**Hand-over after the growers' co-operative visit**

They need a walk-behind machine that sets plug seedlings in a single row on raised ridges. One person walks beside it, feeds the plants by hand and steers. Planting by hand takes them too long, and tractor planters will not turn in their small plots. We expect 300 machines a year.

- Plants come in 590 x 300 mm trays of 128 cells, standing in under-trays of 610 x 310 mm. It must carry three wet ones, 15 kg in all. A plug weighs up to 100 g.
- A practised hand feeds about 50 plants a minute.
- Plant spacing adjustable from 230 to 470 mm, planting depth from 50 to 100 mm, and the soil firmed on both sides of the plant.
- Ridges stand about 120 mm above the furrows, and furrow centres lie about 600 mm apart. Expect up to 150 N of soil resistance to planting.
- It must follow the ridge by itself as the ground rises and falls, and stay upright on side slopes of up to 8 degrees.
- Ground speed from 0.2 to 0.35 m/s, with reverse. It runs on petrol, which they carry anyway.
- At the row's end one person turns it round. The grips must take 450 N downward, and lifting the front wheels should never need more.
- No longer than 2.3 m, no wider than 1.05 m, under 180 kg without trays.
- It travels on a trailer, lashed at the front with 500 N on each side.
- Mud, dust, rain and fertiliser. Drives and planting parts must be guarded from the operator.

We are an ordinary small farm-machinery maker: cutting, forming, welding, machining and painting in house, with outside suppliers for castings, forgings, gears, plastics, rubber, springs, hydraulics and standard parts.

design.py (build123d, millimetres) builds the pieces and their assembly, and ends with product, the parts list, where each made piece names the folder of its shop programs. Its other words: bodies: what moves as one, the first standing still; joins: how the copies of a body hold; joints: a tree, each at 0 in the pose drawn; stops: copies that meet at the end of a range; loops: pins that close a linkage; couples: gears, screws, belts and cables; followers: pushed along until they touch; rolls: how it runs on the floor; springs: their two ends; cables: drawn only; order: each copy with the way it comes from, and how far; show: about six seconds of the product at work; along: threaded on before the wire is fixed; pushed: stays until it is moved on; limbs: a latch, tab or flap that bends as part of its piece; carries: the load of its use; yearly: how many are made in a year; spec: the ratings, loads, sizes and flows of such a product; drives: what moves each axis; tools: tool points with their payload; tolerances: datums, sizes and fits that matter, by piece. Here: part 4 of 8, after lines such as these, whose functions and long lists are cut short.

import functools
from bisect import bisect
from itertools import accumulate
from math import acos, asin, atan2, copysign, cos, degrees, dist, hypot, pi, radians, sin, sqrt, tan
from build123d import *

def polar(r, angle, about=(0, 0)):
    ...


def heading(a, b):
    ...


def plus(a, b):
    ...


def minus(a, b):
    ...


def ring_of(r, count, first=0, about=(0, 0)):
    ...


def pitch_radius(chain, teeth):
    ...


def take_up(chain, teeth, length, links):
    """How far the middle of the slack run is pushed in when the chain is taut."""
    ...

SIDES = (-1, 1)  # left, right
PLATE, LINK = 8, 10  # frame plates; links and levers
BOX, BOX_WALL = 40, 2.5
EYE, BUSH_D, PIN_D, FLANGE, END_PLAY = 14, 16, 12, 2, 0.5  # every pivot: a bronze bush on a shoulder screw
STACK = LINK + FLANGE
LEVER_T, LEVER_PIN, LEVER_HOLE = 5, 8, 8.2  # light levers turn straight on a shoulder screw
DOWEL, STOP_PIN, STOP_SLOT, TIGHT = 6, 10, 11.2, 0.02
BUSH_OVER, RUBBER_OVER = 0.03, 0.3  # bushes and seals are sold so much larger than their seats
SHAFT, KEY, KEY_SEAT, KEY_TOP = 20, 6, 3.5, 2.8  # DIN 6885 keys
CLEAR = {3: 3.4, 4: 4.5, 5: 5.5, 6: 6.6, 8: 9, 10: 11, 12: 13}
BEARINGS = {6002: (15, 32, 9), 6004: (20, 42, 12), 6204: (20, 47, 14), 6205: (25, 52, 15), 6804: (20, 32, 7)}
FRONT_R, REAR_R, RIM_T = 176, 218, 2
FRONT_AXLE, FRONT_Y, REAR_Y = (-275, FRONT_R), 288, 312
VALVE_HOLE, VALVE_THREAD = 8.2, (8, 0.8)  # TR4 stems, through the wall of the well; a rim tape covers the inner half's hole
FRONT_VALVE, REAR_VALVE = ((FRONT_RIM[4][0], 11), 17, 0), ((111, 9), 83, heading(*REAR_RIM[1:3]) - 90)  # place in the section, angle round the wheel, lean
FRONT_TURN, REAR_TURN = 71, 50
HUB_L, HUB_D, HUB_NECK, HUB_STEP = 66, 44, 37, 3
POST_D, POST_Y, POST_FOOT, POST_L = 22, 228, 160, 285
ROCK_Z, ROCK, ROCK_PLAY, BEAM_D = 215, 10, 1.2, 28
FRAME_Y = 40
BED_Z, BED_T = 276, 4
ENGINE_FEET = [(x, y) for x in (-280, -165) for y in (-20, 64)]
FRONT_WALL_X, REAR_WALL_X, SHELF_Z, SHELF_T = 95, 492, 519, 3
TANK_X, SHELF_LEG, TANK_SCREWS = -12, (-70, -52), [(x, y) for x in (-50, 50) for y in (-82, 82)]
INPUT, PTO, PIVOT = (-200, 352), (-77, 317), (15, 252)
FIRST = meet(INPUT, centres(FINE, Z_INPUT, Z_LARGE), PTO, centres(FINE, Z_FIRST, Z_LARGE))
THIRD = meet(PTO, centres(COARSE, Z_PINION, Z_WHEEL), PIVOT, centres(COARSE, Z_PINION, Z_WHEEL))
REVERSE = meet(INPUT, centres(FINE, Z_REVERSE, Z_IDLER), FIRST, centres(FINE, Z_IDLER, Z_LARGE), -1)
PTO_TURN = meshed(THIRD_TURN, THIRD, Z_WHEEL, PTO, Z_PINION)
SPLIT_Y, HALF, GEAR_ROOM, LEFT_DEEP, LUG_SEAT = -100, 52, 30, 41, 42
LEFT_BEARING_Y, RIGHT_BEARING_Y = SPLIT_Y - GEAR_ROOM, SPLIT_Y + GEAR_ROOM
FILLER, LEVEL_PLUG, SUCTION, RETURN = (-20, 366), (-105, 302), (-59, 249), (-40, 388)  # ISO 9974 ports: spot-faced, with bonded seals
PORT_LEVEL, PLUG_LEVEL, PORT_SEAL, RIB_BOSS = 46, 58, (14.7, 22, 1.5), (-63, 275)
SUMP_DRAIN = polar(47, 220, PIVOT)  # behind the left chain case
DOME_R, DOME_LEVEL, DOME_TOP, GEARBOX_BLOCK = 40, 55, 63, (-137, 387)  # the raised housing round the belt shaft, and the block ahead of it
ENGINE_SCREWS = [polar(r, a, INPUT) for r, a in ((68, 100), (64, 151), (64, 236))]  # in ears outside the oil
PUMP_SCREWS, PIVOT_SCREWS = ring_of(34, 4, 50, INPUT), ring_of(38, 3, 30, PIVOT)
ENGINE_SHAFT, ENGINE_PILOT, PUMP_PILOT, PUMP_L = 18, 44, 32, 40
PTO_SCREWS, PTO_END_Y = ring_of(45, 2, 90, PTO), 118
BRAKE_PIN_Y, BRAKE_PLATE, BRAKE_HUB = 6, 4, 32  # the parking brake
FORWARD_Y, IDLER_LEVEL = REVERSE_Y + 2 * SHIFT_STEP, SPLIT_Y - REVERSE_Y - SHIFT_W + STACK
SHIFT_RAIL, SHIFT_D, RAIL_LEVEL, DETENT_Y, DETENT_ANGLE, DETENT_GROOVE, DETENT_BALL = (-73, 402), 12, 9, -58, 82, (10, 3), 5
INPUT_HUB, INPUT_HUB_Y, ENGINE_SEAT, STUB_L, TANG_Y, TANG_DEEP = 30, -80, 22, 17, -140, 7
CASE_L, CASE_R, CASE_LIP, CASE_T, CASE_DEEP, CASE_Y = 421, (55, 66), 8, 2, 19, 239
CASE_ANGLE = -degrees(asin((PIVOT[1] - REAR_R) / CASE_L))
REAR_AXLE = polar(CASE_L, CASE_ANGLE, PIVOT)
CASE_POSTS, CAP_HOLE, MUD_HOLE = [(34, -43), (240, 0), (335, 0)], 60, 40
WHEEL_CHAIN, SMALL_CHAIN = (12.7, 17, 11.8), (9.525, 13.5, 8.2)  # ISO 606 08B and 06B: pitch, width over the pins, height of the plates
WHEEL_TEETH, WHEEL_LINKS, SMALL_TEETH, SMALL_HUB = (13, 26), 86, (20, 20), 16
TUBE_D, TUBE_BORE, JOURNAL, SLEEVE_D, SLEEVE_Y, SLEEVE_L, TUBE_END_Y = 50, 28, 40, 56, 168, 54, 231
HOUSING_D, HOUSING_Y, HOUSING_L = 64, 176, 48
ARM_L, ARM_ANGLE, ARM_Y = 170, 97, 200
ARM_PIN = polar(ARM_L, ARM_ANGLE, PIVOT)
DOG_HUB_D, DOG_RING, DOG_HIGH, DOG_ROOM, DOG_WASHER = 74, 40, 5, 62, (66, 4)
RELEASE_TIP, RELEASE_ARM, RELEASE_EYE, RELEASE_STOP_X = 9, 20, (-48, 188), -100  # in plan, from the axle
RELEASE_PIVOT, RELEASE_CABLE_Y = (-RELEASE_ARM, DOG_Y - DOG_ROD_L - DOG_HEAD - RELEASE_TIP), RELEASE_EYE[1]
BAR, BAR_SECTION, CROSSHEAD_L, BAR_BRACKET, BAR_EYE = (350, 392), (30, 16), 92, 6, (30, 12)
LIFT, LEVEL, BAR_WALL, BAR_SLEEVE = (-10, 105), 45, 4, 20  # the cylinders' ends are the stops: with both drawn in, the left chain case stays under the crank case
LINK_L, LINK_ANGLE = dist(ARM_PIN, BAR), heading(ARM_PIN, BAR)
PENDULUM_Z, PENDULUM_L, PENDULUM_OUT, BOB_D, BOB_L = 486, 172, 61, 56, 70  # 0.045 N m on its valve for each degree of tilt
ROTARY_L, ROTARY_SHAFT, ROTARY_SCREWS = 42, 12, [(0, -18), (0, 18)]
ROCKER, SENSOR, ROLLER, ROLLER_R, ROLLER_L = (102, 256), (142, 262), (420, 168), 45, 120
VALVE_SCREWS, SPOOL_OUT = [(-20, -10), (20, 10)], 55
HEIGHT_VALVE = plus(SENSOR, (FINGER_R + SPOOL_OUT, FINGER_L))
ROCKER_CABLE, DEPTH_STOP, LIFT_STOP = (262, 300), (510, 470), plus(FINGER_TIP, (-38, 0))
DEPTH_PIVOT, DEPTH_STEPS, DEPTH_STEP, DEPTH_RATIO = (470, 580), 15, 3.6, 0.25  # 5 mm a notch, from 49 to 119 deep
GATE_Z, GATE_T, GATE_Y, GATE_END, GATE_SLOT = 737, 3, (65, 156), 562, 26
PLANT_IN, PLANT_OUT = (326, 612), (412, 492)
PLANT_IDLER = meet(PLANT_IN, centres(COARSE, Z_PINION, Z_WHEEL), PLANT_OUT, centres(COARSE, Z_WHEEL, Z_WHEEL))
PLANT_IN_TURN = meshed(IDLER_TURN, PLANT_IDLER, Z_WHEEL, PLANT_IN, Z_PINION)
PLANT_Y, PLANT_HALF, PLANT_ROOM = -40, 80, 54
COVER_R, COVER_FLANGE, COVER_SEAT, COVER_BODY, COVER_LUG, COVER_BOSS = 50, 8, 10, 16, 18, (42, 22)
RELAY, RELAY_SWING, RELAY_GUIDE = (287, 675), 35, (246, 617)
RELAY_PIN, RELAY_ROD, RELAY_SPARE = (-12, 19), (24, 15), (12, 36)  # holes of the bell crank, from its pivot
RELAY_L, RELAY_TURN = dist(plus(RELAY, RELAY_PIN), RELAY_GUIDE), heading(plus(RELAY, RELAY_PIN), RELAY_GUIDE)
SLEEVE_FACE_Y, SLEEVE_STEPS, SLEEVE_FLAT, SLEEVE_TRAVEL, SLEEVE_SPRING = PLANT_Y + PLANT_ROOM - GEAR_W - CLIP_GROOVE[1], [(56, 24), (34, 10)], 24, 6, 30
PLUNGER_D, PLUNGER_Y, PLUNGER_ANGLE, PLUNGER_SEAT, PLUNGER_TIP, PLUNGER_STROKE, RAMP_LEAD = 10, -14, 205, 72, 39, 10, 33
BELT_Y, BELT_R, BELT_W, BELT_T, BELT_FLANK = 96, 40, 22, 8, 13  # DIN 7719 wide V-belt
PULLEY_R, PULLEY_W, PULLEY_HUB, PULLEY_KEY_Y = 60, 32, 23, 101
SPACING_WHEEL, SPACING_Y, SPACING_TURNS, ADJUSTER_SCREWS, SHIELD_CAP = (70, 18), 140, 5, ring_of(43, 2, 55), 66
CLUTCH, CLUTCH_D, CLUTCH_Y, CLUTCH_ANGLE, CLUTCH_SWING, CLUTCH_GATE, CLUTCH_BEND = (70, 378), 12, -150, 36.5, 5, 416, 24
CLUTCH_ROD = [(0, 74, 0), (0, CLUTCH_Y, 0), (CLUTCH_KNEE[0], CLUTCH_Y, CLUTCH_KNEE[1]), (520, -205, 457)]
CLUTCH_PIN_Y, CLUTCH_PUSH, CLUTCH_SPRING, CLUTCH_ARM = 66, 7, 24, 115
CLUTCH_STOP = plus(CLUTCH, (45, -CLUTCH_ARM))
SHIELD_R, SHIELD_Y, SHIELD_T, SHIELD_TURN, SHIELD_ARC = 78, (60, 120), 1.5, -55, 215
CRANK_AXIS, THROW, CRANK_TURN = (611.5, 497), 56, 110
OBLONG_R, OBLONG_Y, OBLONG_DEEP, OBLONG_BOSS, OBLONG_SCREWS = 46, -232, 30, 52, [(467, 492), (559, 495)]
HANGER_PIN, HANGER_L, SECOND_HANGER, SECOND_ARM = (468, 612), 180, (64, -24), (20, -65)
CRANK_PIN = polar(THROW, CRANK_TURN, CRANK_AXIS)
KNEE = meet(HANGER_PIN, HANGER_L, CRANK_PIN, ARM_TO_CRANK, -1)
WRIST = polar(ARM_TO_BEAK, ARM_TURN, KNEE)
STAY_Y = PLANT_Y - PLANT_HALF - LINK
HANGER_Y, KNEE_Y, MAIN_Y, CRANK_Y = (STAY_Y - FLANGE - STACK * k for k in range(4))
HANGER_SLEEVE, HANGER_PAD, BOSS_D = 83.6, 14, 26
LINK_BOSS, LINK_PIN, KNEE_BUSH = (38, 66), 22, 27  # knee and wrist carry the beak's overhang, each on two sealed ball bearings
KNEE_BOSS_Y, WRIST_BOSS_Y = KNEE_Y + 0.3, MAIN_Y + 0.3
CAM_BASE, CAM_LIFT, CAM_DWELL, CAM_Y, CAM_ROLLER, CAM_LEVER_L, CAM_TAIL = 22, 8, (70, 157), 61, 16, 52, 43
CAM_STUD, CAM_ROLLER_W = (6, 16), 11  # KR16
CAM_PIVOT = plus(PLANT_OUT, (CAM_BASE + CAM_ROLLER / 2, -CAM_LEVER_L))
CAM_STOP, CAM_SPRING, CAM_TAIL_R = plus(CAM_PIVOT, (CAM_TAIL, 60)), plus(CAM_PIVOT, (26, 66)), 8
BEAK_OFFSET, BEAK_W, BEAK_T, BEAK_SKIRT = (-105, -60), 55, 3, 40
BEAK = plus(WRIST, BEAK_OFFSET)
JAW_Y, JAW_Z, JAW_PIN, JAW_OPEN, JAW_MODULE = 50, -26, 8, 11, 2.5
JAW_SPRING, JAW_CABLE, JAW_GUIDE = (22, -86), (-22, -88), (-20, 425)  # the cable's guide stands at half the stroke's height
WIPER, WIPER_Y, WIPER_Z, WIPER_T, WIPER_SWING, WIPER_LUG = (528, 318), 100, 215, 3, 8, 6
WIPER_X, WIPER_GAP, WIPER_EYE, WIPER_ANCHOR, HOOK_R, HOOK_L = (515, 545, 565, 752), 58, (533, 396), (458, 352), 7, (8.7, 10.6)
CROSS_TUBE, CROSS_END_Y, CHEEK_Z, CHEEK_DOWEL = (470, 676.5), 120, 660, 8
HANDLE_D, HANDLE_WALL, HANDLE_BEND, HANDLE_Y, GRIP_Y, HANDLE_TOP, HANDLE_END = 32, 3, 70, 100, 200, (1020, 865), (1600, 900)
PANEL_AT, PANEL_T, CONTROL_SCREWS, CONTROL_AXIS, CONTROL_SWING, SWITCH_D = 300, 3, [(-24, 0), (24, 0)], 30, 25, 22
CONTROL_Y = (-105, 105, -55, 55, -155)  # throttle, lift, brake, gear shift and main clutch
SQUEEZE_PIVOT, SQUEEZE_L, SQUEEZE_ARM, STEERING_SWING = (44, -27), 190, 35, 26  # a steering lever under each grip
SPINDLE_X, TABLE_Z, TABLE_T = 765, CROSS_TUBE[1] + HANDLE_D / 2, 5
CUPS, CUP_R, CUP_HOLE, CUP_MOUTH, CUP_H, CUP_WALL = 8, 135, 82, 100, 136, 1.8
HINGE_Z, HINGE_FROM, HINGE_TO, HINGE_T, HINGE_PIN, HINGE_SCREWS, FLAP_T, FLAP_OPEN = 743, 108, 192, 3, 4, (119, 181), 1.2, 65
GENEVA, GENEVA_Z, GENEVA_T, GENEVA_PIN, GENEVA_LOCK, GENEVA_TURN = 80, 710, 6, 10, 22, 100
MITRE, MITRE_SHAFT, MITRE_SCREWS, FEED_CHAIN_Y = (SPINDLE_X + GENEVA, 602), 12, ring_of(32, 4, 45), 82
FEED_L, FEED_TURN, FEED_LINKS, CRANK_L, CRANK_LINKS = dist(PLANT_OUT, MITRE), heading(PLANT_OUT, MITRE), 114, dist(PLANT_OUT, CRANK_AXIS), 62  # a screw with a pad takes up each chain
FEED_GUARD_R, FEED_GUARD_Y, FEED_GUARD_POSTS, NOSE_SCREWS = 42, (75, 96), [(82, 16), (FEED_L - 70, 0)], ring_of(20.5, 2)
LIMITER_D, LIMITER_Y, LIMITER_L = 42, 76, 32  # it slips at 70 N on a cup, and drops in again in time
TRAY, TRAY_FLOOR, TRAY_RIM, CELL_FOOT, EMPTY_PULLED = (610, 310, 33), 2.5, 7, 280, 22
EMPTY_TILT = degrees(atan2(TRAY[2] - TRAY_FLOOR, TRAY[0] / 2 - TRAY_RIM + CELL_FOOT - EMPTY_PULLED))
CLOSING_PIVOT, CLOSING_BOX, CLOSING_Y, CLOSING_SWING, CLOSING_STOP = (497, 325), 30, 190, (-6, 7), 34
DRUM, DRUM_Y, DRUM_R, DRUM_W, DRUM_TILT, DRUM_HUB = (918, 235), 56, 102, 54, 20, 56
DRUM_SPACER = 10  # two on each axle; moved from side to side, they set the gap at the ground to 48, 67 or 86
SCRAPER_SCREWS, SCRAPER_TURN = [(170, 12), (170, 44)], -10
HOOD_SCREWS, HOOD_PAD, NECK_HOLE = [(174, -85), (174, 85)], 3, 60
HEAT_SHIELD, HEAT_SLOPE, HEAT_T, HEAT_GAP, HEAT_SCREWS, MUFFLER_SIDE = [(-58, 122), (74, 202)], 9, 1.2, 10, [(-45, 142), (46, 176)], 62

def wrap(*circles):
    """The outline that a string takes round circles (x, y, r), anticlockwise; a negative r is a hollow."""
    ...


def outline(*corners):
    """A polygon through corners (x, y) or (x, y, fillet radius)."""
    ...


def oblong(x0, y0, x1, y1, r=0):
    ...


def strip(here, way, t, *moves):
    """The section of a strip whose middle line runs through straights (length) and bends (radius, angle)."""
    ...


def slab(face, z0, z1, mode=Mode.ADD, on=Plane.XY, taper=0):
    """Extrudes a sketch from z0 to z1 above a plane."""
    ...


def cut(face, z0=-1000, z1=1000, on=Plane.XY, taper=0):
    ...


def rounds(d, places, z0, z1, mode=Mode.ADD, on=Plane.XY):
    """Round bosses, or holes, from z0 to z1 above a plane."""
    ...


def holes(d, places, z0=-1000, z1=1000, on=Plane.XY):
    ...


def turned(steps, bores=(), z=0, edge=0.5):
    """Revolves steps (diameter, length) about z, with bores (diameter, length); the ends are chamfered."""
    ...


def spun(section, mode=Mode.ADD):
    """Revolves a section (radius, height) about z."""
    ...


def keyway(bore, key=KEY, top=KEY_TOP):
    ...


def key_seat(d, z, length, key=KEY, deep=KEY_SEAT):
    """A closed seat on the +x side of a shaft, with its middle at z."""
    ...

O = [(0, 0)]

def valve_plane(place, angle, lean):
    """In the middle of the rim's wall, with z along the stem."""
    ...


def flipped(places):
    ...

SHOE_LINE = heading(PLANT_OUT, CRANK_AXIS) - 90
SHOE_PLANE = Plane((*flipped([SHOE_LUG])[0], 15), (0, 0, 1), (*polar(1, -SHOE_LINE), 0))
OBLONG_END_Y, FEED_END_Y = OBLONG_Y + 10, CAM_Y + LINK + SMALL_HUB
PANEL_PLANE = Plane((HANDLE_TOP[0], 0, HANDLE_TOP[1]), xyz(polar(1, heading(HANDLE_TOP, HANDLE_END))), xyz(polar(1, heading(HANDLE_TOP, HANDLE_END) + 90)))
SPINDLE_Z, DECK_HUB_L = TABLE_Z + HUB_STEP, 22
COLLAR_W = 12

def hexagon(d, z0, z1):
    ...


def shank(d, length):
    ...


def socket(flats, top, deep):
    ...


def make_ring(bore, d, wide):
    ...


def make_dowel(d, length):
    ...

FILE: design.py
@functools.cache
def make_square_key(length):
    with BuildPart() as p:
        slab(oblong(SHAFT / 2 - KEY_SEAT, -KEY / 2, SHAFT / 2 - KEY_SEAT + KEY, KEY / 2), -length / 2, length / 2)
    return p.part


def make_o_ring(bore, cord):
    with BuildPart() as p:
        Torus((bore + cord) / 2, cord / 2)
    return p.part


def make_detent():
    """About the ball's centre."""
    with BuildPart() as p:
        turned([(8, 16)], z=1, edge=0.6)
        holes(DETENT_BALL + 0.1, O, 0, DETENT_BALL / 2 + 1)
        socket(4, 17, 4)
    return p.part


def make_ball(d):
    with BuildPart() as p:
        Sphere(d / 2)
    return p.part


def make_inner_ring(size):
    bore, d, wide = BEARINGS[size]
    return make_ring(bore, bore + 0.32 * (d - bore), wide)


def make_outer_ring(size):
    bore, d, wide = BEARINGS[size]
    return make_ring(bore + 0.32 * (d - bore) + 0.4, d, wide)


def make_bush(bore=PIN_D + 0.05, d=BUSH_D, length=STACK, flange=22, over=BUSH_OVER):
    with BuildPart() as p:
        turned([(flange, FLANGE), (d + over, length - FLANGE)], [(bore, length)], edge=0.3)
    return p.part


def make_shoulder_screw(length, thread=10, d=PIN_D, head=(18, 6)):
    """Its thread is one diameter long."""
    with BuildPart() as p:
        turned([(thread, thread), (d - 0.03, length), head], z=-thread)
        socket(d / 2, length + head[1], 2 * head[1] / 3)
    return p.part


def make_hanger_screw(length):
    with BuildPart() as p:
        turned([(10, 10), (PIN_D - 0.03, length)], z=-10)
        hexagon(10, length, length + 8)
    return p.part


def make_clevis_pin():
    grip = 2 * BEAK_W + 0.3
    with BuildPart() as p:
        turned([(13, 2.5), (JAW_PIN, grip), (6, 0.75), (JAW_PIN, 3)], z=-2.5, edge=0.4)
    return p.part


def make_valve_stem():
    """Its base is part of the inner tube, and its bore opens into the tyre."""
    with BuildPart() as p:
        turned([(11, 2), (VALVE_THREAD[0], 22)], [(3, 24)], -RIM_T / 2 - 2, 0.3)
    return p.part


def make_valve_cap():
    with BuildPart() as p:
        turned([(10, 8), (7, 4)], edge=0.6)
        holes(VALVE_THREAD[0], O, 0, 7)
    return p.part


def make_plug(d, stem, head, high, hollow=0):
    with BuildPart() as p:
        turned([(d, stem), (head, high)], z=-stem, edge=1)
        if hollow:
            holes(hollow, O, -stem, 0)
    return p.part


def make_case_cap():
    with BuildPart() as p:
        turned([(CAP_HOLE + 2 * RUBBER_OVER, 5), (72, 3), (56, 1.5), (9, 2)], z=-5, edge=0.8)
        holes(CAP_HOLE - 6, O, -5, 2)
    return p.part


def make_knob():
    with BuildPart() as p:
        slab(wrap(*(c for a in (0, 120, 240) for c in ((*polar(9, a), 5), (*polar(22, a + 60), -14)))), 7, 16)
        rounds(12, O, 0, 7)
        shank(4, 6)
    return p.part


def make_grip(bore, d, length):
    """bore: its section, a little smaller than the lever's."""
    with BuildPart() as p:
        rounds(d, O, 5 - length, 5)
        fillet(p.edges().group_by(Axis.Z)[-1], d / 3)
        cut(bore, -length, 0)
    return p.part


# ---------------------------------------------------------------- bought units
def tyre_section(seat, bead, flange, half, crown, wall):
    """The whole section of a tyre's carcass, outside and inside, as (radius, across)."""
    middle = (flange + crown) / 2
    outside = [(seat, bead - 10), (seat, bead, 6), (flange + 1, bead), (middle - 4, half + 3, 22), (crown - 4, half - 6, 16), (crown, 14), (crown, 0)]
    inside = [(seat, bead - 10), (flange + 2, bead - 9), (middle - 3, half - wall), (crown - 7 - wall, half - 7 - wall / 2), (crown - 1 - wall, 0)]
    mirror = lambda line: [(q[0], -q[1], *q[2:]) for q in line]
    return outline(*outside[:-1], *mirror(outside[-2::-1]), *mirror(inside[1:]), *inside[-2:0:-1])


def make_front_tyre():
    blocks, deep = 56, 4
    with BuildPart() as tread:
        for z0, z1, shift in ((-38, -20, 0), (-17, -1.5, 0.5), (1.5, 17, 0), (20, 38, 0.5)):
            low = FRONT_R - (7 if abs(z0 + z1) > 30 else 0)
            slab(outline(*(polar(r, 360 * (k + shift + f) / blocks) for k in range(blocks) for r, f in ((low - 12, -0.02), (low, 0), (low, 0.72), (low - 12, 0.74)))), max(z0, -33), min(z1, 33))
        holes(2 * FRONT_R - 44, O)
    with BuildPart() as p:
        spun(tyre_section(99.4, 27, 113, 40, FRONT_R - deep, 7))
        add(tread.part)
    return p.part


def make_rear_tyre():
    lugs, deep = 11, 20
    with BuildPart() as lug:
        slab(outline((-44, -5), (-27, -5), (-8, 17), (30, 34), (30, 52), (14, 52), (-18, 29)), REAR_R - 50, REAR_R + 4, on=Plane.YZ)
        slab(outline((REAR_R - 50, -44), (REAR_R - 34, -44), (REAR_R - 34, -10, 20), (REAR_R - 14, 12), (REAR_R - 50, 12)), 30, 52)
        spun(outline((REAR_R, -10), (REAR_R, 47), (REAR_R - 42, 47), (REAR_R - 42, 37), (REAR_R - deep - 6, 37), (REAR_R - deep - 6, -10)), Mode.INTERSECT)
        cut(outline((REAR_R + 3, 33), (REAR_R + 3, 50), (REAR_R - 13, 50)), on=Plane.XZ)
    with BuildPart() as p:
        spun(tyre_section(124.4, 30, 136, 43, REAR_R - deep, 8))
        add([Rot(0, 0, 360 * k / lugs - REAR_TURN - 86) * lug.part for k in range(lugs)])
        add([Rot(0, 0, 360 * (k + 0.5) / lugs - REAR_TURN - 86) * lug.part.mirror(Plane.XY) for k in range(lugs)])
    return p.part


ENGINE_SOLE = BED_Z + BED_T - INPUT[1]
ENGINE_FOOT_HOLES = [(x - INPUT[0], -(y - SPLIT_Y - HALF)) for x, y in ENGINE_FEET]
ENGINE_FACE_HOLES = [minus(s, INPUT) for s in ENGINE_SCREWS]
FAN = (-40, 42)
BARREL = Plane((-30, 60, -66), (0, 0, 1), (*polar(1, 55), 0))
OIL_CAP = Plane((-116, 12, 10), (0, 1, 0), (-0.6, 0, 0.8))
TAIL_PIPE = Plane((15, 122, 44), (1, 0, 0), (0, *polar(1, 120)))  # blows down and out, under the hood's hem
ENGINE_DRAIN, ENGINE_CLUTCH = (-86, -40), (24, 102, 9)
FUEL_INLET, STOP_PLUG, FUEL_COCK = (120, 126, -148), (96, 180, 36), (0, 20, -16)


def make_engine():
    """Crankcase on its sump and feet, side cover, finned cylinder and head, about the output shaft on the mounting face."""
    case = lambda more: wrap((-108, 64, 36 + more), (-88, -18, 38 + more), (34, -36, 22 + more), (36, 60, 20 + more), (0, 84, 20 + more))
    bolts, (x, y, z) = [(-134, 44), (-124, 92), (-112, -34)], ENGINE_CLUTCH
    with BuildPart() as cover:
        slab(outline((-100, -56, 12), (-58, -56, 6), (-63, -28, 20), (-75, 0, 30), (-75, 38, 20), (-54, 64, 20), (-38, 94, 8), (-104, 96, 14), (-114, 58, 20), (-96, 30, 14)), 0, 37, taper=3)
        fillet(cover.edges().group_by(Axis.Z)[-1], 4)
    with BuildPart() as p:
        slab(case(-3), -133, -14)
        fillet(p.edges().group_by(Axis.Z)[0], 10)
        slab(case(2), -14, 0)  # the joint of the side cover
        slab(wrap((-108, 64, 34), (-88, -12, 30)), 0, 10, taper=20)
        add(cover.part)
        for level in (-48, -82, -112):
            slab(case(1), level, level + 4)
        slab(outline((-90, ENGINE_SOLE + 4), (50, ENGINE_SOLE + 4), (50, -40), (-98, -40)), -124, -14)
        for _, across in ENGINE_FOOT_HOLES[:2]:
            slab(outline((-108, ENGINE_SOLE), (56, ENGINE_SOLE), (56, -50), (-96, -50), (-108, ENGINE_SOLE + 12, 3)), across - 14, across + 14)
        rounds(52, [(-122, 80)], -130, -30)  # the camshaft's tunnel
        rounds(56, [(-122, 80)], -44, -18)
        rounds(17, bolts, -30, 6)
        rounds(17, [(-88, 31)], 0, 39)
        rounds(24, [ENGINE_DRAIN], 0, 40)
        for place, flats, level in (*((q, 10, 6) for q in bolts), ((-88, 31), 10, 39), (ENGINE_DRAIN, 14, 40)):
            slab(outline(*ring_of(flats / sqrt(3), 6, 0, place)), level, level + 5)
        slab(strip((-82, 52), 0, 8, (22, 90)), 30, 40)  # the governor's boss
        rounds(18, [(-70, -48)], 100, 116, on=Plane.ZY)  # the front drain
        rounds(12, [(-70, -48)], 116, 121, on=Plane.ZY)
        rounds(24, O, -20, 10, on=OIL_CAP)
        rounds(ENGINE_PILOT, O, 0, 6)
        rounds(14, [(x - 2, y - 16)], -10, z - 2)
        slab(wrap((x - 2, y - 16, 8), (x, y, 4)), z - 2, z + 2)
        rounds(62, O, 20, 125, on=BARREL)
        for k in range(7):
            slab(oblong(-46, -44, 46, 44, 12), 56 + 10 * k, 59 + 10 * k, on=BARREL)
        slab(oblong(-34, -28, 34, 28, 14), 125, 148, on=BARREL)
        holes(22.2, O, -60, 6)
        holes(8, ENGINE_FACE_HOLES, -16, 0)
        holes(8, ENGINE_FOOT_HOLES, -ENGINE_SOLE - 16, -ENGINE_SOLE, Plane.XZ)
    return p.part


def make_engine_shroud():
    with BuildPart() as p:
        slab(wrap((*FAN, 88), (30, 130, 42)), -178, -133)
        fillet(p.edges().group_by(Axis.Z)[0], 14)
        rounds(128, [FAN], -204, -178)
        fillet(p.edges().group_by(Axis.Z)[0], 10)
        for place in ring_of(44, 12, 0, FAN):
            holes(12, [place], -204, -200)
        rounds(16, [(34, 76)], -215, -178)
        slab(oblong(84, 96, 108, 172, 8), -164, 60)  # air cleaner, with the throttle lever
        slab(oblong(50, 112, 96, 150), -160, -137)  # carburettor
        rounds(7, [FUEL_INLET[1:]], 100, FUEL_INLET[0], on=Plane.YZ)
        slab(oblong(90, 170, 102, STOP_PLUG[1]), STOP_PLUG[2] - 7, STOP_PLUG[2] + 7)
    return p.part


def make_muffler():
    with BuildPart() as p:
        slab(outline((-70, 112, 14), (40, 112, 14), (70, 196, 14), (-40, 178, 24)), 4, MUFFLER_SIDE)
        rounds(10, HEAT_SCREWS, MUFFLER_SIDE, MUFFLER_SIDE + HEAT_GAP)
        holes(5, HEAT_SCREWS, MUFFLER_SIDE, MUFFLER_SIDE + HEAT_GAP)
        rounds(24, [(20, 150)], -20, 4)
        rounds(18, O, 0, 64, on=TAIL_PIPE)
        for k in range(5):
            cut(wrap((-40 + 14 * k, 128, 3), (-26 + 14 * k, 162, 3)), MUFFLER_SIDE - 3, MUFFLER_SIDE)
    return p.part


def make_oil_cap():
    with BuildPart() as p:
        rounds(26, O, 10, 16, on=OIL_CAP)
        slab(oblong(-12, -2.5, 12, 2.5, 1), 16, 28, on=OIL_CAP)
    return p.part


def make_engine_shaft():
    shoulder = SPLIT_Y + HALF - INPUT_HUB_Y
    with BuildPart() as p:
        turned([(22, 59 + shoulder), (ENGINE_SHAFT, ENGINE_SEAT)], z=-59)
        key_seat(ENGINE_SHAFT, shoulder + ENGINE_SEAT / 2, 18)
    return p.part


PUMP_HOLES = [minus(s, INPUT) for s in PUMP_SCREWS]
PIPE_ANGLE = heading(plus(INPUT, (-4, -51)), SUCTION)
BANJO_STUB = HALF + 26 - PORT_LEVEL - PORT_SEAL[2]
SUCTION_STUB, PRESSURE_STUB = Plane((-4, -51, 26), (0, 0, 1), (*polar(1, PIPE_ANGLE), 0)), Plane((52, 0, 28), (0, 0, 1), (*polar(1, 52), 0))


def make_pump():
    with BuildPart() as p:
        slab(wrap(*((*q, 9) for q in PUMP_HOLES)), 0, 14)
        turned([(PUMP_PILOT, 6), (50, PUMP_L), (42, 7)], z=-6, edge=1.5)
        rounds(20, [(0, 28)], 20, 44, on=Plane.YZ)
        rounds(13, [(0, 28)], 44, 56, on=Plane.YZ)
        rounds(13, O, -6, 42, on=PRESSURE_STUB)
        slab(outline(*ring_of(9.8, 6)), 8, 16, on=PRESSURE_STUB)  # the hose's nut and its crimped ferrule
        for z in (20, 27, 34):
            rounds(15, O, z, z + 5, on=PRESSURE_STUB)
        rounds(20, [(-4, 26)], 14, 62, on=Plane.XZ)
        rounds(17, O, 0, 20, on=SUCTION_STUB)
        slab(outline((-20, 24), (10, 24), (16, 36), (16, 72, 4), (-26, 66, 4), (-26, 36)), 0, 12)  # the relief valve's block, with its bolted cap
        slab(outline((-22, 50, 3), (12, 54, 3), (12, 69, 3), (-22, 64, 3)), 12, 19)
        slab(strip((-19, 37), 25, 6, (36, -44)), 12, 17)
        for place in ((-15, 57.5), (5, 60.5)):
            slab(outline(*ring_of(4.6, 6, 0, place)), 19, 22.5)
        holes(CLEAR[6], PUMP_HOLES)
        holes(12.2, O, -6, 29.3)
    return p.part


def make_pump_shaft():
    with BuildPart() as p:
        rounds(12, O, -11.5, 29)
        slab(oblong(-2.95, -11, 2.95, 11), -18.5, -11.5)
    return p.part


def make_banjo():
    with BuildPart() as p:
        turned([(14, 12), (22, 44)], z=-12, edge=1)
        rounds(17, [(0, BANJO_STUB)], 0, 26, on=Plane.YZ)
        socket(8, 44, 5)
    return p.part


def make_nipple():
    """A tee: each valve has a return of its own."""
    with BuildPart() as p:
        hexagon(14, 0, 9)
        turned([(14, 10), (11, 44)], z=-10)
        rounds(16, O, 9, 28)
        rounds(11, [(0, 20)], 0, 24, on=Plane.YZ)
    return p.part


def make_tank():
    with BuildPart() as p:
        slab(outline((-75, 0), (100, 0), (100, 84, 16), (-75, 72, 22)), -70, 70, on=Plane.XZ)
        slab(oblong(-62, -91, 62, 91, 8), 0, 3)
        rounds(44, O, 60, 124)
        rounds(70, O, 60, 99)  # the hood's grommet rests on this collar
        rounds(18, O, FUEL_COCK[2] - 10, 0)
        rounds(7, [FUEL_COCK[::2]], -FUEL_COCK[1], 0, on=Plane.XZ)
        slab(oblong(-2, -24, 2, -8, 1), FUEL_COCK[2] - 8, FUEL_COCK[2] + 8)
        holes(CLEAR[6], TANK_SCREWS)
    return p.part


def make_tank_cap():
    with BuildPart() as p:
        rounds(60, O, 0, 18)
        chamfer(p.edges().group_by(Axis.Z)[-1], 2)
        holes(12, ring_of(33, 10), 3, 18)
        holes(44, O, 0, 10)
    return p.part


def make_grommet():
    with BuildPart() as p:
        turned([(NECK_HOLE + RUBBER_OVER, 12), (74, 3)], [(44 - RUBBER_OVER, 15)], z=-12)
    return p.part


def sprocket_rim(pitch, teeth, middle, wide):
    rounds(2 * sprocket_tip(pitch, teeth), O, middle - wide / 2, middle + wide / 2)
    holes(0.68 * pitch, ring_of(pitch / 2 / sin(pi / teeth), teeth))


def make_plate_wheel():
    with BuildPart() as p:
        sprocket_rim(WHEEL_CHAIN[0], WHEEL_TEETH[1], 0, 7.2)
        holes(DOG_HUB_D + 0.1, O)
    return p.part


def make_sprocket(pitch, teeth, bore, length, middle, wide, hub, key=KEY, top=KEY_TOP):
    with BuildPart() as p:
        sprocket_rim(pitch, teeth, middle, wide)
        turned([(bore + 7, 1), (hub, length - 1)], edge=0)
        holes(bore, O)
        keyway(bore, key, top)
    return p.part


def sprocket_tip(pitch, teeth):
    return round(pitch / 2 / sin(pi / teeth) + 0.18 * pitch, 1)


def slack_run(chain, teeth, length, links):
    """How far below the line of centres the chain's outside lies on its tensioner."""
    return sum(pitch_radius(chain, z) for z in teeth) / 2 + chain[2] / 2 - take_up(chain, teeth, length, links)


def bow_top():
    return -slack_run(WHEEL_CHAIN, WHEEL_TEETH, CASE_L, WHEEL_LINKS)


def make_chain(chain, teeth, length, links, shoe=40):
    """Both rows of link plates, and the rollers as a band that lies on the teeth; a shoe of that radius lifts the lower run."""
    (pitch, wide, high), low = chain, slack_run(chain, teeth, length, links)
    front, rear = (pitch_radius(chain, z) + high / 2 for z in teeth)
    loop = lambda less: wrap((0, 0, front - less), (length / 2, -low - shoe, -shoe - less), (length, 0, rear - less))
    with BuildPart() as p:
        slab(loop(0), -wide / 2, wide / 2)
        cut(loop(high / 2 - 0.18 * pitch - 0.05), 2.5 - wide / 2, wide / 2 - 2.5)
        cut(loop(high))
    return p.part


def belt_half_width(r):
    return BELT_W / 2 + (r - BELT_R - BELT_T) * tan(radians(BELT_FLANK))


def pulley_body(*back):
    """Both flanks as they stand at 1:1, from the inner one's back; one of them slides along the hub"""
    groove = [(r, PULLEY_W / 2 + s * (belt_half_width(r) + 0.02)) for s in SIDES for r in (PULLEY_R, PULLEY_HUB)[::-s]]
    spun(outline((SHAFT / 2, 0), (PULLEY_R, 0), *groove, (PULLEY_R, PULLEY_W), *back, (SHAFT / 2, back[-1][1])))
    keyway(SHAFT)
    holes(6, [(0, PULLEY_W / 2)], 0, PULLEY_HUB + 1, Plane.YZ)


def make_sprung_pulley():
    with BuildPart() as p:
        pulley_body((28, PULLEY_W + 2), (28, 62, 4), (20, 62))
    return p.part


def make_control_pulley():
    with BuildPart() as p:
        pulley_body((17, PULLEY_W), (17, 52))
    return p.part


def make_pulley_adjuster():
    """Its z runs to the right from the shield plate's inner face; it holds the thrust bearing and the worm of the pulley's moving flank."""
    top = SPACING_Y - SHIELD_Y[1] - 0.5
    with BuildPart() as p:
        turned([(98, 6), (48, top)], [(34.1, 18.3), (12.1, top - 12.3)], -6)
        holes(5, flipped(ADJUSTER_SCREWS))
    return p.part


def make_spacing_wheel():
    d, high = SPACING_WHEEL
    with BuildPart() as p:
        turned([(12, 7), (30, 5), (d, high - 5)], z=-7, edge=1.5)
        holes(14, ring_of(d / 2 + 3, 8))
    return p.part


def make_shield_cap():
    with BuildPart() as p:
        turned([(SHIELD_CAP + 2 * RUBBER_OVER, 3), (SHIELD_CAP + 8, 3), (SHIELD_CAP, 23)], z=-3, edge=0.8)
        holes(SHIELD_CAP - 5, O, -3, 23.5)
    return p.part


def make_belt():
    top, way = BELT_R + BELT_T, heading(PTO, PLANT_IN)
    section = outline(*((r, s * belt_half_width(r)) for s in SIDES for r in (BELT_R, top)[::-s]))
    with BuildPart() as p:
        for centre, turn in ((PTO, way + 90), (PLANT_IN, way - 90)):
            start = Plane((*centre, 0), (*polar(1, turn), 0), (*polar(1, turn - 90), 0)) * section
            revolve(start, Axis((*centre, 0), (0, 0, 1)), 180)
            extrude(start, dist(PTO, PLANT_IN), dir=(*polar(1, turn - 90), 0))
    return p.part


def make_flange_housing():
    with BuildPart() as p:
        slab(wrap((0, 0, 30), (0, 45, 12), (0, 0, 30), (0, -45, 12)), 0, 12)
        rounds(58, O, 0, 25)
        holes(30.4, O)
        holes(CLEAR[10], [minus(s, PTO) for s in PTO_SCREWS])
    return p.part


BRAKE_CABLE = Plane((0, 0, 17), (0, 0, 1), (*polar(1, 45), 0))


def make_brake_housing():
    screws = [minus(s, PTO) for s in PTO_SCREWS]
    with BuildPart() as p:
        slab(wrap(*(c for s in screws for c in ((*s, 12), (0, 0, 34)))), 0, BRAKE_PLATE)
        rounds(68, O, 0, 26)
        rounds(12, O, 30, 46, on=BRAKE_CABLE)
        holes(BRAKE_HUB + 0.4, O)
        holes(CLEAR[10], screws)
    return p.part


def make_brake_drum():
    with BuildPart() as p:
        turned([(BRAKE_HUB, FRAME_Y)], [(SHAFT + 0.05, FRAME_Y)], z=1)
        holes(DOWEL, [(0, FRAME_Y - BRAKE_PIN_Y)], on=Plane.XZ)
    return p.part


def make_lift_barrel():
    with BuildPart() as p:
        turned([(40, 180)], edge=1.5)
        rounds(14, [(0, 22), (0, 165)], -34, -10, on=Plane.XZ)
        holes(20.1, O, 18, 180)
        holes(12, O, 0, 15)
    return p.part


def make_lift_rod():
    reach, foot = BAR[0] - BOX / 2 - FRONT_WALL_X - PLATE, 20 - LIFT[0]
    with BuildPart() as p:
        turned([(20, reach - foot), (12, BOX + 16)], z=foot)
    return p.part


def make_level_barrel():
    with BuildPart() as p:
        slab(wrap((0, 0, 15), (92, 0, 19)), 0, STACK)
        rounds(34, [(0, STACK / 2)], 84, 243, on=Plane.YZ)
        rounds(39, [(0, STACK / 2)], 84, 108, on=Plane.YZ)
        rounds(39, [(0, STACK / 2)], 232, 243, on=Plane.YZ)
        rounds(13, [(70, STACK / 2), (96, STACK / 2)], 10, 44, on=Plane.XZ)
        for x in (70, 96):
            slab(outline(*ring_of(9.2, 6, 0, (x, STACK / 2))), 28, 38, on=Plane.XZ)
        rounds(19, [(96, 0)], 0, 27)
        slab(outline(*ring_of(8, 6, 0, (96, 0))), 27, 32)
        rounds(12, [(22, 0)], STACK, STACK + 2)  # the eye's second pin
        holes(14.1, [(0, STACK / 2)], 112, 243, Plane.YZ)
        holes(PIN_D + 0.05, O)
    return p.part


def make_level_rod():
    with BuildPart() as p:
        rounds(14, [(0, STACK / 2)], 162 - LINK_L, -22, on=Plane.YZ)
        slab(wrap((0, 0, EYE), (-24, 0, 9)), 0, STACK)
        holes(PIN_D + 0.05, O)
    return p.part


def make_valve():
    with BuildPart() as p:
        slab(oblong(-30, -16, 30, 16, 3), 0, 30)
        rounds(11, [(-8, 8), (8, -8), (-22, 9)], 30, 38)
        rounds(11, [(0, 15)], 30, 38, on=Plane.YZ)
        holes(10.05, [(0, 15)], -30, 20, Plane.YZ)
        holes(CLEAR[6], VALVE_SCREWS)
    return p.part


def make_spool():
    with BuildPart() as p:
        rounds(10, [(0, 15)], 4 - SPOOL_OUT, 12, on=Plane.YZ)
        rounds(16, [(0, 15)], -SPOOL_OUT, 4 - SPOOL_OUT, on=Plane.YZ)
    return p.part


ROTARY_PORTS, ROTARY_TANK = [(11, 31), (-11, 31), (11, 12), (-11, 12)], (-14, 21)  # inlet, A, B, carry-over; the tank port lies underneath


def make_rotary_valve():
    with BuildPart() as p:
        slab(oblong(-25, -25, 25, 25, 4), 0, ROTARY_L)
        rounds(11, ROTARY_PORTS, 25, 33, on=Plane.YZ)
        rounds(11, [ROTARY_TANK], 25, 33, on=Plane.XZ)
        holes(ROTARY_SHAFT + 0.1, O, 10, ROTARY_L)
        holes(CLEAR[6], ROTARY_SCREWS)
    return p.part


def make_rotary_spool():
    with BuildPart() as p:
        turned([(ROTARY_SHAFT, PENDULUM_OUT + 4)], z=10.2)
        cut(oblong(ROTARY_SHAFT / 2 - 1, -6, 7, 6), PENDULUM_OUT, 100)
    return p.part


def make_cam_follower():
    with BuildPart() as p:
        turned([CAM_STUD, (12, 0.6), (CAM_ROLLER, CAM_ROLLER_W), (12, 0.6)], z=-CAM_STUD[1], edge=0.3)
        socket(4, CAM_ROLLER_W + 1.2, 3)
    return p.part


def make_plunger_body():
    with BuildPart() as p:
        hexagon(16, 0, 8)
        turned([(16, 48), (9, 8)], z=-20)
        holes(PLUNGER_D + 0.05, O, -20, 16)
    return p.part


def make_plunger_pin():
    return make_dowel(PLUNGER_D, PLUNGER_SEAT - PLUNGER_TIP + 15.5)


def make_chain_shoe():
    with BuildPart() as p:
        spun(outline((0, 0), (4, 0, 20), (8, -1.5), (8, -7), (3, -7), (3, -37), (0, -37)))
        cut(outline(*ring_of(3 / sqrt(3), 6)), -37, -34)
    return p.part


def make_limiter():
    with BuildPart() as p:
        turned([(28, 3), (LIMITER_D, LIMITER_L - 3)])
        sprocket_rim(SMALL_CHAIN[0], SMALL_TEETH[1], FEED_CHAIN_Y - LIMITER_Y, 5.3)
        holes(MITRE_SHAFT, O)
        keyway(MITRE_SHAFT, 4, 1.8)
    return p.part


MITRE_DROP, LIMITER_END_Y, NOSE_HOLES = TABLE_Z - MITRE[1], LIMITER_Y + LIMITER_L, [polar(hypot(*q), heading((0, 0), q) + FEED_TURN) for q in NOSE_SCREWS]


def make_mitre_box():
    nose = FEED_GUARD_Y[0] - SHIELD_T
    with BuildPart() as p:
        slab(oblong(-30, -30, 30, 30, 5), -11, 0)
        rounds(36, O, -MITRE_DROP, 0)
        slab(oblong(-26, -26, 26, 26, 5), -MITRE_DROP - 26, 26 - MITRE_DROP)
        rounds(25.9, O, 0, 4)
        rounds(30, [(0, -MITRE_DROP)], -nose, 0, on=Plane.XZ)
        rounds(52, [(0, -MITRE_DROP)], -nose, 8 - nose, on=Plane.XZ)
        holes(15.1, O, 7 - MITRE_DROP, 4)
        holes(15.1, [(0, -MITRE_DROP)], -nose, 9, Plane.XZ)
        holes(5, MITRE_SCREWS, -10, 0)
        holes(5, [plus(q, (0, -MITRE_DROP)) for q in NOSE_HOLES], -nose, 8 - nose, Plane.XZ)
    return p.part


def make_mitre_output():
    top = GENEVA_Z - 1 - TABLE_Z
    with BuildPart() as p:
        turned([(15, MITRE_DROP - 7.8 + top - LINK), (MITRE_SHAFT, LINK - 0.5)], z=7.8 - MITRE_DROP)
        key_seat(MITRE_SHAFT, top - 5.5, 8, 4, 2.5)
    return p.part


def make_mitre_input():
    with BuildPart() as p:
        turned([(15, LIMITER_Y + 8), (MITRE_SHAFT, LIMITER_L - 0.5)], z=-8)
        key_seat(MITRE_SHAFT, LIMITER_Y + LIMITER_L / 2, 25, 4, 2.5)
        holes(5, O, LIMITER_END_Y - 11, LIMITER_END_Y)
    return p.part


def make_control_base():
    with BuildPart() as p:
        slab(oblong(-32, -13, 32, 13, 4), 0, 12)
        slab(wrap((0, CONTROL_AXIS, 20), (-22, 12, 0), (22, 12, 0)), -11, 11, on=Plane.XZ)
        cut(outline((0, 13), (16, 20), (39, 68), (-39, 68), (-16, 20)), -3.1, 3.1, Plane.XZ)
        rounds(8, [(0, CONTROL_AXIS)], -4, 4, on=Plane.XZ)
        holes(6, CONTROL_SCREWS, 0, 11)
    return p.part


def make_control_lever():
    with BuildPart() as p:
        slab(wrap((0, 0, 10), (0, 80, 5)), -3, 3, on=Plane.XZ)
        rounds(18, O, 70, 115)
        fillet(p.edges().group_by(Axis.Z)[-1], 6)
        holes(8.1, O, on=Plane.XZ)
    return p.part


def make_steering_base():
    """About the handle's axis; its front leg takes the cable's sheath."""
    with BuildPart() as p:
        slab(oblong(-32, -11, 32, 11, 4), -28, -10)
        slab(wrap((*SQUEEZE_PIVOT, 9), (30, -18, 0), (30, -28, 0)), -9, 9, on=Plane.XZ)
        cut(oblong(32.5, -3.1, 60, 3.1))
        rounds(8, [SQUEEZE_PIVOT], -4, 4, on=Plane.XZ)
        slab(oblong(-4, -6, 4, 6), SQUEEZE_PIVOT[1] - SQUEEZE_ARM - 6, -28)
        holes(6.5, [(0, SQUEEZE_PIVOT[1] - SQUEEZE_ARM * cos(radians(STEERING_SWING / 2)))], on=Plane.YZ)
        holes(HANDLE_D, O, on=Plane.YZ)
        holes(6, CONTROL_SCREWS)
    return p.part


def make_steering_lever():
    with BuildPart() as p:
        slab(wrap((0, 0, 9), (*polar(SQUEEZE_L - 5, 2 - STEERING_SWING), 3)), -3, 3, on=Plane.XZ)
        slab(wrap((0, 0, 8), (*polar(SQUEEZE_ARM, -90 - STEERING_SWING / 2), 5)), -3, 3, on=Plane.XZ)
        slab(wrap(*((*polar(r, 2 - STEERING_SWING), 4.5) for r in (80, SQUEEZE_L - 4))), -8, 8, on=Plane.XZ)
        holes(8.1, O, on=Plane.XZ)
    return p.part


def make_stop_switch():
    with BuildPart() as p:
        turned([(SWITCH_D, 28), (30, 6), (14, 6), (36, 9)], z=-28, edge=1.5)
        slab(oblong(-3, -6, 3, -5.2), -36, -28)
        slab(oblong(-3, 5.2, 3, 6), -36, -28)
    return p.part


def make_under_tray():
    long, wide, high = TRAY
    with BuildPart() as p:
        slab(oblong(5 - long / 2, 5 - wide / 2, long / 2 - 5, wide / 2 - 5, 4), 0, high)
        slab(oblong(-long / 2, -wide / 2, long / 2, wide / 2, 5), 3, high)
        for s in SIDES:
            for a, b in ((-232, -28), (42, 240)):
                cut(outline((a, 0), (a + 8, 17), (b - 8, 17), (b, 0)), s * (wide / 2 - 5), s * wide, Plane.XZ)
                slab(oblong((a + b) / 2 - 1, 3, (a + b) / 2 + 1, 17), s * (wide / 2 - 5), s * (wide / 2 - 1), on=Plane.XZ)
        cut(oblong(TRAY_RIM - long / 2, TRAY_RIM - wide / 2, long / 2 - TRAY_RIM, wide / 2 - TRAY_RIM, 3), TRAY_FLOOR, high)
    return p.part

def make_cell_tray():
    cells, pitch = (16, 8), 36
    with BuildPart() as cell:
        slab(oblong(-10, -10, 10, 10), 0, 42, taper=-9)
    with BuildPart() as room:
        slab(oblong(-9.2, -9.2, 9.2, 9.2), 1, 44, taper=-9)
    grid = [Pos(pitch * (i - (cells[0] - 1) / 2), pitch * (j - (cells[1] - 1) / 2)) for i in range(cells[0]) for j in range(cells[1])]
    with BuildPart() as p:
        slab(oblong(-295, -147, 295, 147, 5), 42, 43)
        add([place * cell.part for place in grid])
        add([place * room.part for place in grid], mode=Mode.SUBTRACT)
    return p.part


# ---------------------------------------------------------------- places
ZERO = (0, 0)


def left(place, y, turn=0):
    """At a place of the side view, with z to the machine's left; turn is anticlockwise as seen from there."""
    return Pos(place[0], y, place[1]) * Rot(90, 0, 0) * Rot(0, 0, turn)


def right(place, y, turn=0):
    return left(place, y, turn) * Rot(180, 0, 0)


def outward(side, place, y, turn=0):
    return (left if side < 0 else right)(place, side * y, turn)


def inward(side, place, y, turn=0):
    return (right if side < 0 else left)(place, side * y, turn)


def rearward(x, y, z):
    return Location(Plane((x, y, z), (0, 1, 0), (1, 0, 0)))


def forward(x, y, z):
    return Location(Plane((x, y, z), (0, -1, 0), (-1, 0, 0)))


FLIP = Rot(180, 0, 0)
LAID = [FLIP * Pos(0, 0, -LINK / 2), Pos(0, 0, -LINK / 2)]  # a flat link lying level, on the left and on the right
FRONT_WHEELS = [outward(s, FRONT_AXLE, FRONT_Y, FRONT_TURN) for s in SIDES]
REAR_WHEELS = [outward(s, REAR_AXLE, REAR_Y, REAR_TURN) for s in SIDES]
VALVES = [wheel * Location(valve_plane(*valve)) for wheels, valve in ((FRONT_WHEELS, FRONT_VALVE), (REAR_WHEELS, REAR_VALVE)) for wheel in wheels]
CASES = [outward(s, PIVOT, CASE_Y, CASE_ANGLE) for s in SIDES]
FRAME_LEFT, FRAME_RIGHT = -FRAME_Y - PLATE, FRAME_Y + PLATE
ENGINE = left(INPUT, FRAME_LEFT)
PUMP, BANJO = left(INPUT, SPLIT_Y - HALF), left(SUCTION, SPLIT_Y - PORT_LEVEL - PORT_SEAL[2], PIPE_ANGLE + 180)
NIPPLE = right(RETURN, FRAME_LEFT + PORT_SEAL[2], 40)
OIL_PLUGS = [left(LEVEL_PLUG, SPLIT_Y - PLUG_LEVEL), left(RIB_BOSS, SPLIT_Y - PLUG_LEVEL), left(PTO, SPLIT_Y - DOME_TOP), left(SUMP_DRAIN, SPLIT_Y - PORT_LEVEL)]
DETENT = left(SHIFT_RAIL, DETENT_Y, DETENT_ANGLE) * Pos(SHIFT_D / 2 + sqrt(DETENT_BALL ** 2 - DETENT_GROOVE[1] ** 2) / 2, 0, 0) * Rot(0, 90, 0)
LIFT_BARREL, LEVEL_BARREL = rearward(FRONT_WALL_X + PLATE, 0, BAR[1]), left(ARM_PIN, -ARM_Y, LINK_ANGLE)
BEAK_AT = Pos(BEAK[0], 0, BEAK[1])
JAWS = [BEAK_AT * Rot(0, 0, a) for a in (0, 180)]
HINGES = [Pos(SPINDLE_X, 0, HINGE_Z) * Rot(0, 0, 180 + 360 * (k + 0.5) / CUPS) for k in range(CUPS)]
VALVE, ROTARY, BRAKE = left(HEIGHT_VALVE, FRAME_LEFT - STACK), forward(FRONT_WALL_X, 0, PENDULUM_Z), left(PTO, FRAME_Y)
AXLE_AT = Pos(REAR_AXLE[0], 0, REAR_AXLE[1]) * Rot(0, -CASE_ANGLE, 0)
RELEASES = [AXLE_AT * Pos(RELEASE_PIVOT[0], s * RELEASE_PIVOT[1], -LINK / 2 - FLANGE) for s in SIDES]
TANK = Pos(TANK_X, 0, SHELF_Z + SHELF_T)
CRANK_CHAIN, FEED_CHAIN = left(PLANT_OUT, OBLONG_Y + SHOE_PLANE.origin.Z, SHOE_LINE + 90), left(PLANT_OUT, FEED_CHAIN_Y, FEED_TURN)
SHOES = [chain * Pos(length / 2, -slack_run(SMALL_CHAIN, SMALL_TEETH, length, links), 0) * Rot(-90, 0, 0) for chain, length, links in ((CRANK_CHAIN, CRANK_L, CRANK_LINKS), (FEED_CHAIN, FEED_L, FEED_LINKS))]
FEED_GUARD, FEED_BACK = left(PLANT_OUT, FEED_GUARD_Y[1], FEED_TURN), left(MITRE, FEED_GUARD_Y[0], FEED_TURN)
SLEEVE, PLUNGER = left(PLANT_OUT, SLEEVE_FACE_Y), left(PLANT_OUT, PLUNGER_Y, PLUNGER_ANGLE) * Rot(0, 90, 0)
LINK_BOSSES = [right(KNEE, KNEE_BOSS_Y), right(WRIST, WRIST_BOSS_Y)]
EMPTY_TRAY = Pos(EMPTY_PULLED - CELL_FOOT, 0, 0) * Rot(0, -EMPTY_TILT, 0) * Pos(CELL_FOOT, 0, 0)
WIPER_HOOK = left(WIPER_ANCHOR, -WIPER_Y, heading(WIPER_ANCHOR, WIPER_EYE)) * Pos(HOOK_L[0], 0, 0) * Rot(0, 90, 0)
WIPER_LUG_Y = WIPER_Y - (LEVER_T + END_PLAY) / 2
COVER_Y = PLANT_Y - PLANT_HALF
RELAY_Y, RELAY_LINK = COVER_Y - COVER_SEAT, left(plus(RELAY, RELAY_PIN), COVER_Y - COVER_SEAT - LEVER_T, RELAY_TURN)
LEVER_SCREWS = [left(RELAY, RELAY_Y), RELAY_LINK, left(RELAY_GUIDE, RELAY_Y - LEVER_T), *(outward(s, WIPER, WIPER_LUG_Y) for s in SIDES)]
DRUMS = [Location(Plane((DRUM[0], s * DRUM_Y, DRUM[1]), (1, 0, 0), (0, s * cos(radians(DRUM_TILT)), -sin(radians(DRUM_TILT))))) for s in SIDES]
SCRAPERS = [DRUMS[0] * Rot(0, 0, SCRAPER_TURN), DRUMS[1] * Rot(0, 0, -SCRAPER_TURN) * Pos(0, -SCRAPER_SCREWS[0][1] - SCRAPER_SCREWS[1][1])]
PANEL = Location(PANEL_PLANE) * Pos(PANEL_AT, 0, HANDLE_D / 2)
CONTROLS = [PANEL * Pos(0, y, PANEL_T) for y in CONTROL_Y]
SQUEEZES = [PANEL * Pos(0, s * GRIP_Y, -HANDLE_D / 2) for s in SIDES]
SHIFT_LEVER, MAIN_LEVER = (CONTROLS[k] * Pos(0, 0, CONTROL_AXIS) * Rot(0, s * CONTROL_SWING, 0) for k, s in zip((3, 4), SIDES))
ROCK_AT = Location(Plane((FRONT_AXLE[0], 0, ROCK_Z), (0, 0, 1), (1, 0, 0)))
GENEVA_AT = Pos(MITRE[0], 0, GENEVA_Z - 1 - LINK) * Rot(0, 0, GENEVA_TURN)
LEVER_TIP = Pos(CLUTCH[0], 0, CLUTCH[1]) * Location(Plane(CLUTCH_ROD[3], z_dir=Vector(CLUTCH_ROD[3]) - Vector(CLUTCH_ROD[2])))
PULLEYS = [right(PTO, BELT_Y - PULLEY_W / 2, PTO_TURN), right(PLANT_IN, BELT_Y - PULLEY_W / 2, PLANT_IN_TURN)]
RELAY_ANCHOR = Pos(CROSS_TUBE[0], STAY_Y + 8, CROSS_TUBE[1] + BOX / 2) * Rot(0, 0, 90)
COLLARS = [right(CLUTCH, CLUTCH_SPRING - FRAME_Y, -90), right(PLANT_OUT, CAM_Y - COLLAR_W, 90)]
ANCHORS = [right(CAM_STOP, FRAME_RIGHT), right(CAM_SPRING, FRAME_RIGHT), left(DEPTH_STOP, GATE_Y[1] - GATE_T), left(LIFT_STOP, FRAME_LEFT - STACK, 90),
           *(AXLE_AT * Pos(RELEASE_STOP_X, s * RELEASE_CABLE_Y, -LINK / 2 - FLANGE) * Rot(0, 0, 90) for s in SIDES), right(CLUTCH_STOP, FRAME_RIGHT, 90), rearward(REAR_WALL_X + PLATE, *JAW_GUIDE), RELAY_ANCHOR]
SET_BOLTS = [q * Rot(0, -90, 0) for q in (ROCK_AT, *(Pos(FRONT_AXLE[0], s * POST_Y, ROCK_Z) for s in SIDES))]

# Each bush: its place, the link that it sits in, and that link's body
BUSHES = [
    (right(CRANK_PIN, CRANK_Y), "Main arm-1", "main arm"),
    (left(plus(HANGER_PIN, SECOND_HANGER), STAY_Y), "Second hanger-1", "second hanger"),
    (right(plus(KNEE, SECOND_HANGER), KNEE_Y), "Second hanger-1", "second hanger"),
    (right(plus(KNEE, SECOND_ARM), MAIN_Y), "Knee-1", "knee"),
    (right(REVERSE, SPLIT_Y - IDLER_LEVEL), "Reverse idler-1", "reverse idler"),
    (right(plus(WRIST, SECOND_ARM), MAIN_Y), "Carrier plate-1", "beak"),
    (right(ARM_PIN, ARM_Y), "Lift link-1", "lift link"),
    (right(BAR, ARM_Y), "Lift link-1", "lift link"),
    (left(CLOSING_PIVOT, -CLOSING_Y - END_PLAY / 2), "Closing eye-1", "closing arm"),
    (right(CLOSING_PIVOT, CLOSING_Y + END_PLAY / 2), "Closing eye-2", "closing arm"),
    (left(ROCKER, FRAME_LEFT), "Depth rocker-1", "depth rocker"),
    (left(SENSOR, FRAME_LEFT - STACK), "Sensor arm-1", "sensor arm"),
    (RELEASES[0], "Release lever-1", "left release"),
    (right(CAM_PIVOT, FRAME_RIGHT), "Cam lever-1", "cam lever"),
    (left(DEPTH_PIVOT, GATE_Y[1] - GATE_T - LINK), "Depth hub-1", "depth lever"),
    (left(HANGER_PIN, STAY_Y), "Hanger sleeve-1", "first hanger"),
    (right(HANGER_PIN, HANGER_Y - HANGER_SLEEVE - FLANGE), "Hanger sleeve-1", "first hanger"),
    *[(place * Pos(0, 0, DRUM_SPACER) * end, f"Drum hub-{k + 1}", f"{name} closing wheel") for k, (place, name) in enumerate(zip(DRUMS, ("left", "right"))) for end in (Pos(), Pos(0, 0, DRUM_HUB + 2 * FLANGE) * FLIP)],
    (RELEASES[1], "Release lever-2", "right release"),
]
PIVOTS = [*(b[0] for b in BUSHES[:8]), *(outward(s, CLOSING_PIVOT, CLOSING_Y) for s in SIDES), BUSHES[11][0], *RELEASES, left(ARM_PIN, -ARM_Y), left(BAR, -ARM_Y), BUSHES[14][0]]
# Each 6004 bearing: its place, its housing, its shaft and that shaft's body
GEAR_SHAFTS = [(FIRST, "First shaft-1", "first shaft"), (PTO, "PTO shaft-1", "pto shaft"), (THIRD, "Third shaft-1", "third shaft")]
PLANT_SHAFTS = [(PLANT_IN, "Planter input shaft-1", "planter input"), (PLANT_IDLER, "Planter idler shaft-1", "planter idler"), (PLANT_OUT, "Planter output shaft-1", "planter output")]
SHAFT_BEARINGS = [
    *[(right(q, RIGHT_BEARING_Y), "Right gearbox half-1", *rest) for q, *rest in GEAR_SHAFTS],
    *[(left(q, LEFT_BEARING_Y), "Left gearbox half-1", *rest) for q, *rest in GEAR_SHAFTS],
    *[(right(q, PLANT_Y + PLANT_ROOM), "Right planter half-1", *rest) for q, *rest in PLANT_SHAFTS],
    *[(left(q, PLANT_Y - PLANT_ROOM), "Left planter half-1", *rest) for q, *rest in PLANT_SHAFTS],
    (right(PLANT_OUT, OBLONG_END_Y + 16), "Crank case-1", *PLANT_SHAFTS[2][1:]),
    *[(right(CRANK_AXIS, OBLONG_END_Y + y), "Crank case-1", "Crank shaft-1", "crank") for y in (16, 28)],
]
OUTPUT_BEARINGS = [right(PIVOT, RIGHT_BEARING_Y), left(PIVOT, LEFT_BEARING_Y)]
TUBE_BEARINGS = [inward(s, PIVOT, TUBE_END_Y) for s in SIDES]
AXLE_BEARINGS = [place for s in SIDES for place in (outward(s, REAR_AXLE, HOUSING_Y), inward(s, REAR_AXLE, HOUSING_Y + HOUSING_L))]
HUBS = [*(outward(s, FRONT_AXLE, FRONT_Y - HUB_L / 2) for s in SIDES), Pos(SPINDLE_X, 0, SPINDLE_Z) * FLIP]
HUB_BEARINGS = [hub * Pos(0, 0, z) for hub in HUBS for z in (0, HUB_L - BEARINGS[6002][2])]
LINK_BEARINGS = [boss_at * Pos(0, 0, z) for boss_at in LINK_BOSSES for z in (0, LINK_BOSS[1] - BEARINGS[6804][2])]
